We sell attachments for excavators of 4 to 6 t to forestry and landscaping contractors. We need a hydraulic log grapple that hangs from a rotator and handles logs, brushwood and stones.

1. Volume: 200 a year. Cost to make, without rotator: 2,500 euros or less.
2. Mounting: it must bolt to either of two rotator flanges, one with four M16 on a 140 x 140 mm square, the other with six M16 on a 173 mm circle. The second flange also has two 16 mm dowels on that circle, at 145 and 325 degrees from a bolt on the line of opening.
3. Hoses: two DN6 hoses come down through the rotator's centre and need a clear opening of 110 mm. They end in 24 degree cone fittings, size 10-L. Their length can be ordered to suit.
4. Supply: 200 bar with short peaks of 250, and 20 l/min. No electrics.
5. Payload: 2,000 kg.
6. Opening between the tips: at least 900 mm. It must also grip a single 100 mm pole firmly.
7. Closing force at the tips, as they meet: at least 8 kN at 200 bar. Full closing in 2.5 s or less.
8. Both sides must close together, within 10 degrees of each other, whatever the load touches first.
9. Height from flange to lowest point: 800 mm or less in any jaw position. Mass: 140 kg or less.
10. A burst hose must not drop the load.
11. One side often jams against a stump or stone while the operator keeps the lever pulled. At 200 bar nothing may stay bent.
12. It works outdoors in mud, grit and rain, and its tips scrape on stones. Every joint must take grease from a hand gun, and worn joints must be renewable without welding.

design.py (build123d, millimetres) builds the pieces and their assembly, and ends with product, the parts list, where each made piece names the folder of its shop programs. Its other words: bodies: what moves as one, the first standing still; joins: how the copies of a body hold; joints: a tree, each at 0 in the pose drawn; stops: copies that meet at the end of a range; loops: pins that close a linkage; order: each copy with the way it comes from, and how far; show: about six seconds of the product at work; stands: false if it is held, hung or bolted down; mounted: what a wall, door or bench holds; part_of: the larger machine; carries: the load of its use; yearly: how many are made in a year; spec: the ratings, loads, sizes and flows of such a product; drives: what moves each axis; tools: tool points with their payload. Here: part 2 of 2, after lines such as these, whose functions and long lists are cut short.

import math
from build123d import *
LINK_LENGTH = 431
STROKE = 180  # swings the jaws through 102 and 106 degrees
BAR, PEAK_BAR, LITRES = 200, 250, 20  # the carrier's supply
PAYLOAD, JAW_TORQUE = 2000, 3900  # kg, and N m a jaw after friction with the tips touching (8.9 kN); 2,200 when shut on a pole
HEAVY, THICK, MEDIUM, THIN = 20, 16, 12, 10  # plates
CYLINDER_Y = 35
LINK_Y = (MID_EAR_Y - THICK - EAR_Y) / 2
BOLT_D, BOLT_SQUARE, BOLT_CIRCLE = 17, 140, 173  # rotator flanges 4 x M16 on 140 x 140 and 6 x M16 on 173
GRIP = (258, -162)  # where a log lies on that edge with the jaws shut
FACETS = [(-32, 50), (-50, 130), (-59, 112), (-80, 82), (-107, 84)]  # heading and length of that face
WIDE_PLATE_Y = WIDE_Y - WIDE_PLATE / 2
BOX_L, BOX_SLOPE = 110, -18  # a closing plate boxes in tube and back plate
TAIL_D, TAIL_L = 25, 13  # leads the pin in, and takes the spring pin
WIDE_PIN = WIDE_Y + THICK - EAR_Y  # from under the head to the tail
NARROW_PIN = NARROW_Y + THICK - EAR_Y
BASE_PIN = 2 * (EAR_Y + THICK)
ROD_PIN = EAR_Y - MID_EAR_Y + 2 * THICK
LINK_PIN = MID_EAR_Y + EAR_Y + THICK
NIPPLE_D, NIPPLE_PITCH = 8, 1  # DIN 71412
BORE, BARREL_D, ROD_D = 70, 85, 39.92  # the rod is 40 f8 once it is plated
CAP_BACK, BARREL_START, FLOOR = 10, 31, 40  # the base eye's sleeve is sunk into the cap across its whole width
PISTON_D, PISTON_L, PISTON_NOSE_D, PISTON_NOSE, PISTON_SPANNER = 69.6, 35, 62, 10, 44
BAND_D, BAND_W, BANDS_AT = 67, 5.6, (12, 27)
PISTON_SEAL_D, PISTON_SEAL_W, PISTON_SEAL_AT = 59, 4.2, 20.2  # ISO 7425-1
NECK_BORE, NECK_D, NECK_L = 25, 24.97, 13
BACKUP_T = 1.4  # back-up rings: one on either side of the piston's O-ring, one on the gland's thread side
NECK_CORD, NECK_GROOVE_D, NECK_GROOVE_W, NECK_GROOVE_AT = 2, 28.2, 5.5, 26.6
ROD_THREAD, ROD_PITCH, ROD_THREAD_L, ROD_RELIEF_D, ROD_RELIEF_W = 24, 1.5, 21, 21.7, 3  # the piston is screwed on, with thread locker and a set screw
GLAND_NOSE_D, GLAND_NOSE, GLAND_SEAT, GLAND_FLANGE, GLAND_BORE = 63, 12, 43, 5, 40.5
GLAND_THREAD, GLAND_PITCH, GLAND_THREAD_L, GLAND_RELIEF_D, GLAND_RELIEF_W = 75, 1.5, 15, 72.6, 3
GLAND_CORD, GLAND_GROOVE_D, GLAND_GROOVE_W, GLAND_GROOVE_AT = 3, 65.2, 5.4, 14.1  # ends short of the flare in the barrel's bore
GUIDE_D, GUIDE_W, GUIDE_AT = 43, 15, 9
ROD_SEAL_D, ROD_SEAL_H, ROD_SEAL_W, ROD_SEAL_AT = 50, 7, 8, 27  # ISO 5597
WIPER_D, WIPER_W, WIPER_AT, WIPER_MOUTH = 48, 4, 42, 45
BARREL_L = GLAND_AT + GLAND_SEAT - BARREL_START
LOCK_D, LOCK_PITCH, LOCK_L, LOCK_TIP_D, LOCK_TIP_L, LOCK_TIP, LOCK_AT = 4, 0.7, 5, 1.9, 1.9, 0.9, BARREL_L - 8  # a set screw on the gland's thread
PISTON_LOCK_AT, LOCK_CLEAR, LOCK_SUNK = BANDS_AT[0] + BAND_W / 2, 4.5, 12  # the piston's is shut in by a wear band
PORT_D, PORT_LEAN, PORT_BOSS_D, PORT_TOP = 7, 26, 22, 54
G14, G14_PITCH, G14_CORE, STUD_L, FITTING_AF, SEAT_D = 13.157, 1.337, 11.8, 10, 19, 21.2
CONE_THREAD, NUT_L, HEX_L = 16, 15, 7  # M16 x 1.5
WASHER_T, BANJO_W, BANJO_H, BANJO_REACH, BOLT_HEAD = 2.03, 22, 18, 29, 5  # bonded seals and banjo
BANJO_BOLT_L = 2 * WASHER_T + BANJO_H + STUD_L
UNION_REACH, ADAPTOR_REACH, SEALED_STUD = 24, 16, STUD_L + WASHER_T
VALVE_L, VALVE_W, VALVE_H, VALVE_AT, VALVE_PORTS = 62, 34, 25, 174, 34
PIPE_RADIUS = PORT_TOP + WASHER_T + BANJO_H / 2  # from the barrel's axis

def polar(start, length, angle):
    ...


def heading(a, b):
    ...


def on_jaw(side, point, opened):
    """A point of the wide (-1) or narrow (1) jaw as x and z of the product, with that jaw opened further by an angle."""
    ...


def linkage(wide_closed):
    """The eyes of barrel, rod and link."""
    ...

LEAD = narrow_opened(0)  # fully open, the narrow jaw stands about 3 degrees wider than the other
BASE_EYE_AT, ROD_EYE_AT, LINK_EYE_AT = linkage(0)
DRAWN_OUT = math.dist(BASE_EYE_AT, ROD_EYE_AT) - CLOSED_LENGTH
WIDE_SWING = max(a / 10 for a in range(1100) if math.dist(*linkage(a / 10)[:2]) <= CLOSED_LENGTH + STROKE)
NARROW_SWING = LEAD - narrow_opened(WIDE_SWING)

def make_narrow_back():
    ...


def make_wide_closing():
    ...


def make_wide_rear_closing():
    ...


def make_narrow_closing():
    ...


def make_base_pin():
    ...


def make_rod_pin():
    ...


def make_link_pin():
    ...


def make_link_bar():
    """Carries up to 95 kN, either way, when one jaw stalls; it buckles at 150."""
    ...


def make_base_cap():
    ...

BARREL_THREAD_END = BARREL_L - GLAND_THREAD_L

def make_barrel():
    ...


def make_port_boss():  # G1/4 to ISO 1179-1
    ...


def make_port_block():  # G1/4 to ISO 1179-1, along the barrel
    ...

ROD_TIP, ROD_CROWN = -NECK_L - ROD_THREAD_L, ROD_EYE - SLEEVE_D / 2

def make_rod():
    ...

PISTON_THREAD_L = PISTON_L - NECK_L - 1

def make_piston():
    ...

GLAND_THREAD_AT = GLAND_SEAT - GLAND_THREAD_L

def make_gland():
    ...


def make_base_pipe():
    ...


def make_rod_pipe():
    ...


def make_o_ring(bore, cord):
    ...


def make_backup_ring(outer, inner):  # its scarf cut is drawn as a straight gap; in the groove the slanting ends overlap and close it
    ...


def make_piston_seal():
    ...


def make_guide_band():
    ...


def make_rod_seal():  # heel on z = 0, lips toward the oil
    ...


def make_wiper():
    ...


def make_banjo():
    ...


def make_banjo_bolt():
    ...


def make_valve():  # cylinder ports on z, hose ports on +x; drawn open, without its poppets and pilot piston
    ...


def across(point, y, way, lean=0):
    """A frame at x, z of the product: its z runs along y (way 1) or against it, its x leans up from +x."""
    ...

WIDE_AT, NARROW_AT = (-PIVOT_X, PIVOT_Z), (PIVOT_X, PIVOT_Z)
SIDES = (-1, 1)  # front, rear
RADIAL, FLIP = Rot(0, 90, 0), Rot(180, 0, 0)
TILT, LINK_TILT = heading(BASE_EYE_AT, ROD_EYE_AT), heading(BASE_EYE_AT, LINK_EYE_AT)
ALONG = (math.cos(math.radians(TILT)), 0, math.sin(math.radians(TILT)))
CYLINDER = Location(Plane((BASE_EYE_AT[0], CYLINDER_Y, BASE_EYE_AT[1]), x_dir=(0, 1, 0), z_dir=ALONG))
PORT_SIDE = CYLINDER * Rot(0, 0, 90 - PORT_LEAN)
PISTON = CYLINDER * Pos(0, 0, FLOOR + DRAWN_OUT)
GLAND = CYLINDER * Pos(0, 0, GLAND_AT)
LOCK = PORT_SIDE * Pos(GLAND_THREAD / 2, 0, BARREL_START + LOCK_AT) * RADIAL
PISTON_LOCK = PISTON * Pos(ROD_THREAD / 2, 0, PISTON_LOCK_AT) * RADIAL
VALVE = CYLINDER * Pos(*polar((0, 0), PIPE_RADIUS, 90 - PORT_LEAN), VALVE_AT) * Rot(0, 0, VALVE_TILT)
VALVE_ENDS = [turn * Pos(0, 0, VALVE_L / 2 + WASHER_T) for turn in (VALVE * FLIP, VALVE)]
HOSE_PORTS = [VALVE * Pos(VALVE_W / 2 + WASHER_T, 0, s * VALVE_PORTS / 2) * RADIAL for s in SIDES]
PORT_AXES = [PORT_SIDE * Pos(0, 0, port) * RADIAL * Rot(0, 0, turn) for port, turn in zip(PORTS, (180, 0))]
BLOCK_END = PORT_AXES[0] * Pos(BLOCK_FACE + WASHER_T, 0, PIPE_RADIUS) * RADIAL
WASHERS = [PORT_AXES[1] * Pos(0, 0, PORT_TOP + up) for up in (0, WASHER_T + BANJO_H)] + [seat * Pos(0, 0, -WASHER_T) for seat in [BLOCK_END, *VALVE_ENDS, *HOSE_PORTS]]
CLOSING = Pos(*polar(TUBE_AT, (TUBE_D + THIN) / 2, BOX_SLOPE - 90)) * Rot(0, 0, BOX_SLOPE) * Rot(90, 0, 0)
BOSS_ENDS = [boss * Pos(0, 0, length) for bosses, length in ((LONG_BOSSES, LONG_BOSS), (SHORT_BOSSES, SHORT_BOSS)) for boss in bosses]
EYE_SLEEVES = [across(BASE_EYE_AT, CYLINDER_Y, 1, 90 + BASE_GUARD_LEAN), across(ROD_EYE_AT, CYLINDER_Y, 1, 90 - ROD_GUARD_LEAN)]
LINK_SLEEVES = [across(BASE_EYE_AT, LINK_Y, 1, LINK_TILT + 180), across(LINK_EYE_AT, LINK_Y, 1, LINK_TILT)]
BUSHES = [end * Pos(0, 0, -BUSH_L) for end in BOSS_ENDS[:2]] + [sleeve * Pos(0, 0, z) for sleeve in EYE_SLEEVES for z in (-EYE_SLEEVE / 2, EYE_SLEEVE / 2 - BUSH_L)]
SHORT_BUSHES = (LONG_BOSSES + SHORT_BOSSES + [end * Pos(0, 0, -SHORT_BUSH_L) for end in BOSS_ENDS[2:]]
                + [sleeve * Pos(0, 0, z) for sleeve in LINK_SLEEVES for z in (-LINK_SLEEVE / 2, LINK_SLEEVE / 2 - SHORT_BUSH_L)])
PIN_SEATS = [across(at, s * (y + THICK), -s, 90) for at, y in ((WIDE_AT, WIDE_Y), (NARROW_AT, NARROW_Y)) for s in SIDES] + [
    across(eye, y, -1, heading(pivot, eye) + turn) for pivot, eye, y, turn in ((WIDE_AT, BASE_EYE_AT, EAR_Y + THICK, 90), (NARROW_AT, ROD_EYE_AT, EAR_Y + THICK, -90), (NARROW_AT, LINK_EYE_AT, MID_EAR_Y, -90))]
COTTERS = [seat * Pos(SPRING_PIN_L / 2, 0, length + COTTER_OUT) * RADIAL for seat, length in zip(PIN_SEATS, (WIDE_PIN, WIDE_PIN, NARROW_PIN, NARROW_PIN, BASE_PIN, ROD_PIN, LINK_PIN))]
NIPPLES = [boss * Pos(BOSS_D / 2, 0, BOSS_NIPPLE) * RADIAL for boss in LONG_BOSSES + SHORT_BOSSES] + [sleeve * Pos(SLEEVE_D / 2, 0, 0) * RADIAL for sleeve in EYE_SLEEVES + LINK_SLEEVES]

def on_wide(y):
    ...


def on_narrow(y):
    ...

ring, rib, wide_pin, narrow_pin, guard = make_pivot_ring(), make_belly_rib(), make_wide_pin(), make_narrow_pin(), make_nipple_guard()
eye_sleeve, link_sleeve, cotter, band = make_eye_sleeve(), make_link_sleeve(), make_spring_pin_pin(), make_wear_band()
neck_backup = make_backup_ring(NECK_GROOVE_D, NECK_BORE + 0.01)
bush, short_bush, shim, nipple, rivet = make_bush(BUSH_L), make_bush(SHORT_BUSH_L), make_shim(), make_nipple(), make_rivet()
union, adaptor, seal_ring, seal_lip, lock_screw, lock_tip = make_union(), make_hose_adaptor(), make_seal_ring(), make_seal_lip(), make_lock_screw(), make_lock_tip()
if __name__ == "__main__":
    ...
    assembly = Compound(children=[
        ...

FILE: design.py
        on_narrow(0) * make_narrow_back(),  # Narrow back plate-1
        on_wide(-WIDE_PLATE_Y) * CLOSING * make_wide_closing(),  # Wide closing plate-1
        on_wide(WIDE_PLATE_Y) * CLOSING * make_wide_rear_closing(),  # Wide rear closing plate-1
        on_narrow(0) * CLOSING * make_narrow_closing(),  # Narrow closing plate-1
        *[seat * Pos(0, 0, -THIN / 2) * ring for seat in PIN_SEATS],  # Pivot ring
        *[seat * wide_pin for seat in PIN_SEATS[:2]],  # Wide pivot pin
        *[seat * narrow_pin for seat in PIN_SEATS[2:4]],  # Narrow pivot pin
        PIN_SEATS[4] * make_base_pin(),  # Base pin-1
        PIN_SEATS[5] * make_rod_pin(),  # Rod pin-1
        PIN_SEATS[6] * make_link_pin(),  # Link pin-1
        *[place * cotter for place in COTTERS],  # Spring pin
        *[place * shim for place in BOSS_ENDS],  # Shim
        *[place * short_bush for place in SHORT_BUSHES],  # Short bush
        *[place * bush for place in BUSHES],  # Bush
        *[place * nipple for place in NIPPLES],  # Grease nipple
        across(polar(BASE_EYE_AT, LINK_LENGTH / 2, LINK_TILT), LINK_Y, -1, LINK_TILT) * make_link_bar(),  # Link bar-1
        *[place * link_sleeve for place in LINK_SLEEVES],  # Link sleeve
        *[place * eye_sleeve for place in EYE_SLEEVES],  # Eye sleeve
        *[place * RADIAL * guard for place in EYE_SLEEVES + LINK_SLEEVES],  # Nipple guard
        CYLINDER * make_base_cap(),  # Base cap-1
        PORT_SIDE * Pos(0, 0, BARREL_START) * make_barrel(),  # Barrel-1
        PORT_AXES[0] * make_port_block(),  # Port block-1
        PORT_AXES[1] * make_port_boss(),  # Port boss-1
        PISTON * Pos(0, 0, PISTON_L) * make_rod(),  # Rod-1
        PISTON * make_piston(),  # Piston-1
        PISTON_LOCK * lock_screw,  # Piston lock screw-1
        PISTON_LOCK * lock_tip,  # Piston lock tip-1
        PISTON * Pos(0, 0, PISTON_SEAL_AT) * make_piston_seal(),  # Piston seal-1
        *[PISTON * Pos(0, 0, z) * band for z in BANDS_AT],  # Wear band
        PISTON * Pos(0, 0, NECK_GROOVE_AT + NECK_GROOVE_W / 2) * make_o_ring(NECK_BORE, NECK_CORD),  # Piston O-ring-1
        *[PISTON * Pos(0, 0, z) * neck_backup for z in (NECK_GROOVE_AT, NECK_GROOVE_AT + NECK_GROOVE_W - BACKUP_T)],  # Piston back-up ring
        GLAND * make_gland(),  # Gland-1
        GLAND * Pos(0, 0, GUIDE_AT) * make_guide_band(),  # Guide band-1
        GLAND * Pos(0, 0, ROD_SEAL_AT + ROD_SEAL_W) * FLIP * make_rod_seal(),  # Rod seal-1
        GLAND * Pos(0, 0, WIPER_AT) * make_wiper(),  # Wiper-1
        GLAND * Pos(0, 0, GLAND_GROOVE_AT + (GLAND_GROOVE_W - BACKUP_T) / 2) * make_o_ring(65, GLAND_CORD),  # Gland O-ring-1
        GLAND * Pos(0, 0, GLAND_GROOVE_AT + GLAND_GROOVE_W - BACKUP_T) * make_backup_ring(BORE - 0.06, GLAND_GROOVE_D),  # Gland back-up ring-1
        LOCK * lock_screw,  # Gland lock screw-1
        LOCK * lock_tip,  # Gland lock tip-1
        VALVE * make_valve(),  # Holding valve-1
        *[place * union for place in [*VALVE_ENDS, BLOCK_END]],  # Pipe union
        *[place * adaptor for place in HOSE_PORTS],  # Hose adaptor
        VALVE_ENDS[0] * Pos(0, 0, UNION_REACH - NUT_L) * make_base_pipe(),  # Base pipe-1
        VALVE_ENDS[1] * Pos(0, 0, UNION_REACH - NUT_L) * make_rod_pipe(),  # Rod pipe-1
        PORT_AXES[1] * Pos(0, 0, PIPE_RADIUS) * make_banjo(),  # Banjo-1
        PORT_AXES[1] * Pos(0, 0, PORT_TOP + 2 * WASHER_T + BANJO_H) * make_banjo_bolt(),  # Banjo bolt-1
        *[place * seal_ring for place in WASHERS],  # Bonded seal ring
        *[place * seal_lip for place in WASHERS],  # Bonded seal lip
    ])


# ---- The product
def copies(name, *numbers):
    return [f"{name}-{n}" for n in numbers or (1,)]


def made(folder, material="structural steel S355", finish="#f0560a paint", **more):
    return {"folder": folder, "material": material, "finish": finish, **more}


def bought(name, material, finish, grams, **more):
    return {"bought": name, "material": material, "finish": finish, "grams": grams, **more}


def thread(male, d, pitch, start, end):
    return {"male": male, "d": d, "pitch": pitch, "from": list(start), "to": list(end)}


def put(what, way=None, travel=None, **more):
    step = {"put": [what] if isinstance(what, str) else what, **more}
    return {**step, "from": list(way), "travel": travel} if way else step


def axis_of(place, way=1):
    return list(way * Plane(place).z_dir)


def in_plane(angle):
    x, z = polar((0, 0), 1, angle)
    return x, 0, z


def at(point, y=0):
    return [point[0], y, point[1]]


FRONT, REAR, ABOVE, BELOW = (0, -1, 0), (0, 1, 0), (0, 0, 1), (0, 0, -1)
BACKWARD, OFF_PORT = tuple(-v for v in ALONG), axis_of(PORT_AXES[0])
STUD_THREAD = [thread(True, G14, G14_PITCH, (0, 0, -SEALED_STUD), (0, 0, 0))]
PUSH = BAR / 10 * math.pi * BORE**2 / 4  # 77 kN closes the jaws
PIN_STEEL, WEAR_PLATE = "alloy steel 42CrMo4", "wear steel 450 HB"  # the pins' bar comes quenched and tempered

GLAND_LOCK, PISTON_LOCKING = ["Gland lock screw-1", "Gland lock tip-1"], ["Piston lock screw-1", "Piston lock tip-1"]
HEAD = ["Hood-1", "Front plate-1", "Rear plate-1", "Belly plate-1", "Type plate-1", *[copy for name in ("Belly rib", "Long boss", "Short boss", "Boss gusset", "Rivet", "Bush") for copy in copies(name, 1, 2)],
        *copies("Short bush", *range(1, 7)), *copies("Grease nipple", 1, 2, 3, 4), *copies("Shim", 1, 2, 3, 4)]
WIDE_JAW = ["Wide tube-1", "Middle tine-1", "Front back plate-1", "Rear back plate-1", "Wide closing plate-1", "Wide rear closing plate-1", "Base pin-1", *copies("Wide ear", 1, 2, 3),
            *[copy for name in ("Outer tine", "Doubler", "Wide pivot pin") for copy in copies(name, 1, 2)], *copies("Pivot ring", 1, 2, 5), *copies("Spring pin", 1, 2, 5)]
NARROW_JAW = ["Narrow tube-1", "Narrow back plate-1", "Narrow closing plate-1", "Link ear-1", "Middle ear-1", "Rear ear-1", "Rod pin-1", "Link pin-1", *copies("Narrow pivot pin", 1, 2), *copies("Outer tine", 3, 4),
              *copies("Pivot ring", 3, 4, 6, 7), *copies("Spring pin", 3, 4, 6, 7)]
BARREL = ["Barrel-1", "Base cap-1", "Eye sleeve-1", "Nipple guard-1", "Grease nipple-5", "Gland-1", "Guide band-1", "Rod seal-1", "Wiper-1", "Gland O-ring-1", "Gland back-up ring-1", *GLAND_LOCK, "Holding valve-1", "Base pipe-1", "Rod pipe-1", *copies("Bush", 3, 4),
          "Port block-1", "Port boss-1", "Banjo-1", "Banjo bolt-1", *copies("Pipe union", 1, 2, 3), *copies("Hose adaptor", 1, 2), *copies("Bonded seal ring", *range(1, 8)), *copies("Bonded seal lip", *range(1, 8))]
ROD = ["Rod-1", "Eye sleeve-2", "Nipple guard-2", "Grease nipple-6", "Piston-1", *PISTON_LOCKING, "Piston seal-1", "Piston O-ring-1", *copies("Piston back-up ring", 1, 2), *copies("Wear band", 1, 2), *copies("Bush", 5, 6)]
LINK = ["Link bar-1", *copies("Link sleeve", 1, 2), *copies("Nipple guard", 3, 4), *copies("Grease nipple", 7, 8), *copies("Short bush", 7, 8, 9, 10)]

# MAG fillets with a throat of 5; the ears have 7 on tube and back plate, in 690 MPa wire, and wear plate is preheated. Rings, guards and ports have 3.
# The cap's V is welded through the barrel's wall. The rod's bevel is filled, and capped by a fillet. The base eye is welded all round its seat, after the V.
# The middle tine comes after the ear beside it, and is welded to tube and closing plate from its free side only.
# A short boss has its fillet inside the head, and is dressed flush toward the tine. The beads aren't drawn
NARROW_EARS = ["Link ear-1", "Middle ear-1", "Rear ear-1"]
WELDS = {
    "Front plate-1": ["Hood-1", "Belly plate-1", "Long boss-1", "Short boss-1", "Boss gusset-1"],
    "Rear plate-1": ["Hood-1", "Belly plate-1", "Long boss-2", "Short boss-2", "Boss gusset-2"],
    "Belly plate-1": copies("Belly rib", 1, 2), "Long boss-1": ["Boss gusset-1"], "Long boss-2": ["Boss gusset-2"],
    "Wide tube-1": ["Outer tine-1", "Outer tine-2", "Middle tine-1", "Front back plate-1", "Rear back plate-1", *copies("Wide ear", 1, 2, 3)],
    "Outer tine-1": ["Doubler-1", "Pivot ring-1", "Front back plate-1"], "Outer tine-2": ["Doubler-2", "Pivot ring-2", "Rear back plate-1"],
    "Front back plate-1": ["Middle tine-1", *copies("Wide ear", 1, 2)], "Rear back plate-1": ["Middle tine-1", "Wide ear-3"], "Wide ear-3": ["Pivot ring-5"],
    "Narrow tube-1": ["Outer tine-3", "Outer tine-4", "Narrow back plate-1", *NARROW_EARS], "Narrow back plate-1": NARROW_EARS,
    "Outer tine-3": ["Pivot ring-3", "Narrow back plate-1"], "Outer tine-4": ["Pivot ring-4", "Narrow back plate-1"],
    "Wide closing plate-1": ["Wide tube-1", "Front back plate-1", "Outer tine-1", "Middle tine-1", *copies("Wide ear", 1, 2)],
    "Wide rear closing plate-1": ["Wide tube-1", "Rear back plate-1", "Outer tine-2", "Middle tine-1", "Wide ear-3"],
    "Narrow closing plate-1": ["Narrow tube-1", "Narrow back plate-1", *copies("Outer tine", 3, 4), *NARROW_EARS],
    "Rear ear-1": ["Pivot ring-6"], "Middle ear-1": ["Pivot ring-7"],
    "Link sleeve-1": ["Link bar-1", "Nipple guard-3"], "Link sleeve-2": ["Link bar-1", "Nipple guard-4"],
    "Eye sleeve-1": ["Base cap-1", "Nipple guard-1"], "Eye sleeve-2": ["Rod-1", "Nipple guard-2"],
    "Barrel-1": ["Base cap-1", "Port block-1", "Port boss-1"],
}
BUSHED = {  # each seat's front and rear bush
    "Long boss-1": ["Bush-1", "Short bush-1"], "Long boss-2": ["Short bush-2", "Bush-2"], "Short boss-1": copies("Short bush", 5, 3), "Short boss-2": copies("Short bush", 4, 6),
    "Eye sleeve-1": copies("Bush", 3, 4), "Eye sleeve-2": copies("Bush", 5, 6), "Link sleeve-1": copies("Short bush", 7, 8), "Link sleeve-2": copies("Short bush", 9, 10),
}
BOSSES = [*copies("Long boss", 1, 2), *copies("Short boss", 1, 2)]
SLEEVES = [*copies("Eye sleeve", 1, 2), *copies("Link sleeve", 1, 2)]
PINS = [*copies("Wide pivot pin", 1, 2), *copies("Narrow pivot pin", 1, 2), "Base pin-1", "Rod pin-1", "Link pin-1"]
SWINGS = [(a, *linkage(a)) for a in [*range(0, int(WIDE_SWING), 5), WIDE_SWING]]
BARREL_TURNS = [a - heading(base, rod) + TILT for a, base, rod, _ in SWINGS]
LINK_TURNS = [a - heading(base, link) + LINK_TILT for a, base, _, link in SWINGS]


def press_bushes(*seats):
    return [put([BUSHED[seat][k] for seat in seats], way, 40) for k, way in enumerate((FRONT, REAR))]


def fit_sleeve(n):
    """Two bushes and the nipple of the nth sleeve."""
    return [*press_bushes(SLEEVES[n - 1]), put(f"Grease nipple-{4 + n}", axis_of(NIPPLES[3 + n]), 30)]


def lock_pin(n):
    return put(f"Spring pin-{n}", axis_of(COTTERS[n - 1]), 50)


def guard_on(n):
    return put(f"Nipple guard-{n}", axis_of(NIPPLES[3 + n]), 30)


def bonded_seal(n, way=None):
    return put([f"Bonded seal ring-{n}", f"Bonded seal lip-{n}"], way or axis_of(WASHERS[n - 1]), 25)


product = {
    "name": "Hydraulic five-tine log grapple",
    "yearly": 200,
    "pieces": {
        "Hood": made("hood"),  # of the cold-forming grade S355MC, which takes a radius of one thickness
        "Front plate": made("front_plate"), "Rear plate": made("rear_plate"), "Belly plate": made("belly_plate"), "Belly rib": made("belly_rib"),
        "Long boss": made("long_boss"), "Short boss": made("short_boss"), "Boss gusset": made("boss_gusset"),
        "Type plate": made("type_plate", "aluminium 5052-H32", "aluminium"),
        "Wide tube": made("wide_tube"), "Narrow tube": made("narrow_tube"),  # of hollow bar E470 (20MnV6), which is sawn and welded like S355
        "Outer tine": made("outer_tine", WEAR_PLATE), "Middle tine": made("middle_tine", WEAR_PLATE),
        "Doubler": made("doubler", WEAR_PLATE), "Wide closing plate": made("wide_closing", WEAR_PLATE),
        "Wide rear closing plate": made("wide_rear_closing", WEAR_PLATE), "Narrow closing plate": made("narrow_closing", WEAR_PLATE),
        "Wide ear": made("wide_ear", WEAR_PLATE), "Link ear": made("link_ear", WEAR_PLATE), "Middle ear": made("middle_ear", WEAR_PLATE), "Rear ear": made("rear_ear", WEAR_PLATE),
        "Front back plate": made("front_back"), "Rear back plate": made("rear_back"), "Narrow back plate": made("narrow_back"),
        "Pivot ring": made("pivot_ring"),
        "Wide pivot pin": made("wide_pin", PIN_STEEL), "Narrow pivot pin": made("narrow_pin", PIN_STEEL),
        "Base pin": made("base_pin", PIN_STEEL), "Rod pin": made("rod_pin", PIN_STEEL), "Link pin": made("link_pin", PIN_STEEL),
        "Link bar": made("link_bar"), "Link sleeve": made("link_sleeve"), "Eye sleeve": made("eye_sleeve"), "Nipple guard": made("nipple_guard"),
        "Base cap": made("base_cap"), "Port boss": made("port_boss"), "Port block": made("port_block"),
        "Barrel": made("barrel", threads=[thread(False, GLAND_THREAD, GLAND_PITCH, (0, 0, BARREL_THREAD_END), (0, 0, BARREL_L)),
                                          thread(False, LOCK_D, LOCK_PITCH, (BARREL_D / 2, 0, LOCK_AT), (GLAND_THREAD / 2, 0, LOCK_AT))]),
        "Gland": made("gland", "steel C45", threads=[thread(True, GLAND_THREAD, GLAND_PITCH, (0, 0, GLAND_THREAD_AT), (0, 0, GLAND_SEAT - GLAND_RELIEF_W))]),
        # The rod is of the weldable rod steel 20MnV6, which is worked like S355
        "Rod": made("rod", finish="chrome", threads=[thread(True, ROD_THREAD, ROD_PITCH, (0, 0, ROD_TIP), (0, 0, -NECK_L - ROD_RELIEF_W))]),
        "Piston": made("piston", "steel C45", "steel", threads=[thread(False, ROD_THREAD, ROD_PITCH, (0, 0, 0), (0, 0, PISTON_THREAD_L)),
                                                                thread(False, LOCK_D, LOCK_PITCH, (BAND_D / 2 - LOCK_SUNK, 0, PISTON_LOCK_AT), (ROD_THREAD / 2, 0, PISTON_LOCK_AT))]),
        "Base pipe": made("base_pipe", "mild steel S235", "zinc steel"), "Rod pipe": made("rod_pipe", "mild steel S235", "zinc steel"),
        "Bush": bought("wrapped bimetal bush 30 x 34 x 30 with oil hole and groove, ISO 3547, 126 kN swinging", "steel strip with sintered bronze lining", "bronze", 46),
        "Short bush": bought("wrapped bimetal bush 30 x 34 x 20 with oil hole and groove, ISO 3547, 84 kN swinging", "steel strip with sintered bronze lining", "bronze", 31),
        "Shim": bought("shim ring 30 x 42 x 2, steel, DIN 988", "steel strip, cold rolled", "steel", 10.6),
        "Spring pin": bought("slotted spring pin ISO 8752 6 x 40, heavy duty, 26.04 kN", "spring steel", "zinc steel", 5.3),
        "Grease nipple": bought("cone-head grease nipple DIN 71412 A, M8 x 1", "zinc steel", "zinc steel", 4.4, threads=[thread(True, NIPPLE_D, NIPPLE_PITCH, (0, 0, -5.5), (0, 0, 0))]),
        "Rivet": bought("grooved pin 3 x 8, round head, steel, ISO 8746", "mild steel", "zinc steel", 0.6),
        **{f"{name} lock screw": bought("set screw with brass tip M4 x 5, socket 2", "steel, 45H", "black steel", 0.25, threads=[thread(True, LOCK_D, LOCK_PITCH, (0, 0, LOCK_TIP), (0, 0, LOCK_L))]) for name in ("Gland", "Piston")},
        **{f"{name} lock tip": bought("set screw with brass tip M4 x 5, socket 2", "brass", "brass", 0.05) for name in ("Gland", "Piston")},
        "Piston seal": bought("double-acting piston seal 70 x 59 x 4.2, ISO 7425-1, polyurethane on a nitrile expander, 400 bar", "polyurethane rubber 93 shore a", "blue", 5),
        "Wear band": bought("piston wear band, split guide ring 70 x 67 x 5.6 of fabric-reinforced phenolic, 90 MPa sliding", "phenolic laminate", "tan plastic", 2.2, flexible=True),
        "Guide band": bought("rod guide band, split guide ring 40 x 43 x 15 of fabric-reinforced phenolic, 90 MPa sliding", "phenolic laminate", "tan plastic", 3.6, flexible=True),
        "Rod seal": bought("U-cup rod seal 40 x 50 x 7, ISO 5597, polyurethane, 400 bar", "polyurethane rubber 93 shore a", "blue", 4.8),
        "Wiper": bought("rod wiper 40 x 48 x 4, nitrile", "rubber NBR", "black rubber", 3),
        "Piston O-ring": {"bought": "ORING 25x2", "material": "rubber NBR"},  # both O-rings are of 90 Shore, for 250 bar alone and 400 with their back-up rings
        "Gland O-ring": {"bought": "ORING 65x3", "material": "rubber NBR"},
        "Piston back-up ring": bought("back-up ring 25 x 28.2 x 1.4, PTFE, scarf cut, 400 bar", "PTFE", "white plastic", 0.4, flexible=True),
        "Gland back-up ring": bought("back-up ring 65.2 x 70 x 1.4, PTFE, scarf cut, 400 bar", "PTFE", "white plastic", 1.5, flexible=True),
        "Holding valve": bought("double pilot-operated check valve G1/4, 30 l/min, 350 bar", "zinc steel", "zinc steel", 330,
                                threads=[thread(False, G14, G14_PITCH, (0, 0, s * VALVE_L / 2), (0, 0, s * (VALVE_L / 2 - STUD_L - 1))) for s in SIDES]
                                + [thread(False, G14, G14_PITCH, (VALVE_W / 2, 0, s * VALVE_PORTS / 2), (VALVE_W / 2 - STUD_L - 1, 0, s * VALVE_PORTS / 2)) for s in SIDES]),
        "Pipe union": bought("straight stud coupling 10-L G1/4 with cutting ring and nut, ISO 8434-1, 315 bar", "zinc steel", "zinc steel", 52, threads=STUD_THREAD),
        "Hose adaptor": bought("hose adaptor 10-L G1/4, ISO 8434-1, 315 bar", "zinc steel", "zinc steel", 29, threads=STUD_THREAD),
        "Banjo": bought("banjo coupling 10-L for G1/4 with cutting ring and nut, 315 bar", "zinc steel", "zinc steel", 70),
        "Banjo bolt": bought("banjo bolt G1/4 x 32, 315 bar", "zinc steel", "zinc steel", 36, threads=[thread(True, G14, G14_PITCH, (0, 0, -BANJO_BOLT_L), (0, 0, STUD_L + 4 - BANJO_BOLT_L))]),
        "Bonded seal ring": bought("bonded seal G 1/4, 13.74 x 20.57 x 2.03, nitrile, 400 bar", "zinc steel", "zinc steel", 2.1),
        "Bonded seal lip": bought("bonded seal G 1/4, 13.74 x 20.57 x 2.03, nitrile, 400 bar", "rubber NBR", "black", 0.13),
    },
    "bodies": {"head": HEAD, "wide jaw": WIDE_JAW, "narrow jaw": NARROW_JAW, "barrel": BARREL, "rod": ROD, "link": LINK},
    "joins": [
        *[[a, b, "weld"] for a, others in WELDS.items() for b in others],
        *[[bush, seat, "press"] for seat, bushes in BUSHED.items() for bush in bushes],
        *[[f"Spring pin-{n}", held, "press"] for n, held in enumerate(PINS, 1)],
        *[[rivet, "Front plate-1", "press"] for rivet in copies("Rivet", 1, 2)],
        *[[pipe, fitting, "crimp"] for pipe, fittings in (("Base pipe-1", copies("Pipe union", 1, 3)), ("Rod pipe-1", ["Pipe union-2", "Banjo-1"])) for fitting in fittings],  # each nut drives a cutting ring into the pipe, and can be undone
    ],
    "joints": [
        {"name": "stroke", "type": "slide", "on": "barrel", "moves": "rod", "at": list(GLAND.position), "axis": list(ALONG), "range": [0, STROKE - DRAWN_OUT]},
        {"name": "wide jaw", "type": "hinge", "on": "head", "moves": "wide jaw", "at": at(WIDE_AT), "axis": list(FRONT), "range": [0, WIDE_SWING]},
        {"name": "narrow jaw", "type": "hinge", "on": "head", "moves": "narrow jaw", "at": at(NARROW_AT), "axis": list(REAR), "range": [0, NARROW_SWING]},
        {"name": "base eye", "type": "hinge", "on": "wide jaw", "moves": "barrel", "at": at(BASE_EYE_AT, CYLINDER_Y), "axis": list(REAR), "range": [0, max(BARREL_TURNS)]},
        {"name": "link eye", "type": "hinge", "on": "wide jaw", "moves": "link", "at": at(BASE_EYE_AT, LINK_Y), "axis": list(REAR), "range": [0, max(LINK_TURNS)]},
    ],
    "loops": [{"between": ["rod", "narrow jaw"], "at": at(ROD_EYE_AT, CYLINDER_Y), "axis": list(REAR)}, {"between": ["link", "narrow jaw"], "at": at(LINK_EYE_AT, LINK_Y), "axis": list(REAR)}],
    "stops": [{"joint": "stroke", "at": 0, "between": ["Piston-1", "Base cap-1"]}, {"joint": "stroke", "at": STROKE - DRAWN_OUT, "between": ["Piston-1", "Gland-1"]}],
    # Supply: the carrier's auxiliary circuit, 200 bar and 20 l/min, by two hoses that come with the rotator and end at the adaptors.
    # They are compact DN6 hoses (SAE 100R16, 345 bar, least bend radius 50) with 350 between the ferrules, in woven wear sleeves. Each runs down from the central hole in front of the barrel,
    # loops under it at a radius of 60 or more, and rises behind it to a 90 degree end; the loop leans over as the valve travels 90
    # Adaptor 1 - holding valve - base pipe - piston side closes the jaws; adaptor 2 - holding valve - rod pipe - rod side opens them.
    # With the carrier's spool centred, or a hose burst, the valve locks both sides. There are no electrics.
    # Rated is the closing force; the rod side opens with 52 kN. The brake is the holding valve
    "drives": [{"joint": "stroke", "by": ["Barrel-1", "Rod-1"], "rated": round(PUSH), "peak": round(PUSH * PEAK_BAR / BAR), "speed": round(LITRES * 1e6 / 60 / (math.pi * BORE**2 / 4)), "brake": True}],
    "tools": [{"on": on, "at": at(on_jaw(side, GRIP, opened)), "payload_kg": PAYLOAD / 2} for on, side, opened in (("Middle tine-1", -1, 0), ("Narrow back plate-1", 1, LEAD))],
    # Head and jaws are welded on dummy bars and spacers. The bosses are then faced to their span, and each hinge line is core-drilled and reamed in one pass;
    # the link's line in the narrow jaw before its tines go on.
    # The barrel is threaded and honed after welding. Each weldment is painted before its bushes and nipples go in.
    "order": [
        {"group": "head", "steps": [
            put("Belly plate-1"), put(copies("Belly rib", 1, 2), BELOW, 30), put(["Front plate-1", "Rear plate-1"], ABOVE, 30),
            put(["Long boss-1", "Short boss-1"], FRONT, 70), put(["Long boss-2", "Short boss-2"], REAR, 70), put("Boss gusset-1", FRONT, 40), put("Boss gusset-2", REAR, 40),
            put("Hood-1", ABOVE, 90), *press_bushes(*BOSSES),
            put(copies("Grease nipple", 1, 2, 3, 4), BELOW, 40), put("Type plate-1", FRONT, 20), put(copies("Rivet", 1, 2), FRONT, 20)]},
        {"group": "barrel", "steps": [
            put("Barrel-1"), put("Base cap-1", BACKWARD, 30), put("Eye sleeve-1", BACKWARD, 30), guard_on(1), put(["Port block-1", "Port boss-1"], OFF_PORT, 20), *fit_sleeve(1)]},
        {"group": "gland", "steps": [
            put("Gland-1"), put("Rod seal-1", ALONG, 40), put("Guide band-1", BACKWARD, 40), put("Wiper-1", ALONG, 20), put("Gland back-up ring-1", BACKWARD, 40), put("Gland O-ring-1", BACKWARD, 40)]},
        {"group": "piston", "steps": [put("Piston-1"), put("Piston back-up ring-1", ALONG, 20), put("Piston O-ring-1", ALONG, 20), put("Piston back-up ring-2", ALONG, 20), put("Piston seal-1", BACKWARD, 40), put("Wear band-2", ALONG, 30)]},
        {"group": "rod", "steps": [
            put("Rod-1"), put("Eye sleeve-2", ALONG, 30), guard_on(2), *fit_sleeve(2), put("@gland", BACKWARD, 300), put("@piston", BACKWARD, 60),
            put(PISTON_LOCKING, axis_of(PISTON_LOCK), 30), put("Wear band-1", BACKWARD, 40)]},
        {"group": "valve", "steps": [
            put("Holding valve-1"), *[bonded_seal(n) for n in (4, 5, 6, 7)], put(copies("Hose adaptor", 1, 2), axis_of(HOSE_PORTS[0]), 20), put("Pipe union-1", BACKWARD, 20), put("Pipe union-2", ALONG, 20),
            put("Base pipe-1", BACKWARD, 25), put("Rod pipe-1", ALONG, 25), put("Banjo-1", ALONG, 25)]},
        {"group": "cylinder", "steps": [
            put("@barrel"), put("@rod", ALONG, 300), put(GLAND_LOCK, axis_of(LOCK), 15), bonded_seal(3), put("Pipe union-3", ALONG, 20),
            put("@valve", path=[[(NUT_L + 2) * v for v in ALONG], [40 * v for v in OFF_PORT]]), bonded_seal(1, ALONG), bonded_seal(2), put("Banjo bolt-1", OFF_PORT, 45)]},
        {"group": "link", "steps": [put("Link bar-1"), put(copies("Link sleeve", 1, 2), REAR, 50), guard_on(3), guard_on(4), *fit_sleeve(3), *fit_sleeve(4)]},
        {"group": "narrow jaw", "steps": [
            put("Narrow tube-1"), put(["Middle ear-1", "Link ear-1"], FRONT, 170), put("Rear ear-1", REAR, 100),
            put(copies("Pivot ring", 6, 7), REAR, 30), put("Narrow back plate-1", in_plane(LEAD + FACETS[0][0]), 60), put("Narrow closing plate-1", in_plane(LEAD + BOX_SLOPE - 90), 60),
            put("Outer tine-3", FRONT, 40), put("Outer tine-4", REAR, 40), put("Pivot ring-3", FRONT, 20), put("Pivot ring-4", REAR, 20)]},
        {"group": "wide jaw", "steps": [
            put("Wide tube-1"), put(copies("Wide ear", 1, 2), FRONT, 200), put("Front back plate-1", in_plane(180 - FACETS[0][0]), 150), put("Wide closing plate-1", in_plane(270 - BOX_SLOPE), 60),
            put("Middle tine-1", REAR, 220), put("Wide ear-3", REAR, 130), put("Pivot ring-5", REAR, 30),
            put("Rear back plate-1", in_plane(180 - FACETS[0][0]), 150), put("Wide rear closing plate-1", in_plane(270 - BOX_SLOPE), 60),
            put("Outer tine-1", FRONT, 40), put("Outer tine-2", REAR, 40), put(["Doubler-1", "Pivot ring-1"], FRONT, 20), put(["Doubler-2", "Pivot ring-2"], REAR, 20)]},
        {"group": "drive", "steps": [
            put("@wide jaw"), put("@cylinder", ALONG, 80), put("@link", ALONG, 80), put("Base pin-1", REAR, BASE_PIN + 30), lock_pin(5)]},
        put("@head"),
        # The drive is tipped, so that the link's end passes over the belly plate while the valve passes under the hood's skirt
        put("@drive", turn={"at": at(BASE_EYE_AT), "axis": list(FRONT), "angle": 5}, path=[[-25, 0, 11], [-35, 0, 0], [-45, 0, -11], [-90, 0, -7], [-360, 0, 0]]),
        put("@narrow jaw", path=[[20, 0, 14], [160, 0, 0]]),
        put("Rod pin-1", REAR, ROD_PIN + 30, aside={copy: [-26, 0, -43] for copy in HEAD if not copy.startswith("Shim")}), lock_pin(6),
        put("Link pin-1", path=[[0, LINK_PIN + TAIL_L + THIN + 1, 0], [0, 0, -80]]), lock_pin(7),
        put(copies("Shim", 1, 2), BELOW, 70), put("Wide pivot pin-1", FRONT, WIDE_PIN + 30), put("Wide pivot pin-2", REAR, WIDE_PIN + 30), lock_pin(1), lock_pin(2),
        put(copies("Shim", 3, 4), BELOW, 70), put("Narrow pivot pin-1", FRONT, NARROW_PIN + 30), put("Narrow pivot pin-2", REAR, NARROW_PIN + 30), lock_pin(3), lock_pin(4),
    ],
    "show": [{"move": {"stroke": 120}, "seconds": 1.5}, {"move": {"stroke": 179}, "seconds": 1.2}, {"move": {"stroke": 179}, "seconds": 0.6}, {"move": {"stroke": 0}, "seconds": 2.2}],
    "stands": False, "mounted": ["Hood-1"], "part_of": "excavator with rotator",
    "carries": [{"on": copies("Outer tine", 1, 2, 3, 4) + ["Middle tine-1"], "newtons": round(PAYLOAD * 9.81)}],
    "spec": {
        "grams": 115000,
        "mates": [["Hood-1", f"PCD {BOLT_CIRCLE}"], ["Hood-1", f"holes {BOLT_SQUARE}"]],
        "work": [{"drive": "stroke", "by": "fluid", "out": jaw, "travel": round(WIDE_SWING), "newtons": JAW_TORQUE * 1000, "rated": round(PUSH)} for jaw in ("wide jaw", "narrow jaw")],
        "loads": [{"in": "Barrel-1", "bar": BAR}],
        # Each line ends in its chamber of the cylinder, not in an outlet
        "flows": [{"of": "hydraulic oil", "bar": BAR, "in": list((hose * Pos(0, 0, ADAPTOR_REACH - 2)).position), "out": list((port * Pos(0, 0, BORE / 2 + 1)).position), "bore": 4}
                  for hose, port in zip(HOSE_PORTS, PORT_AXES)],
    },
}
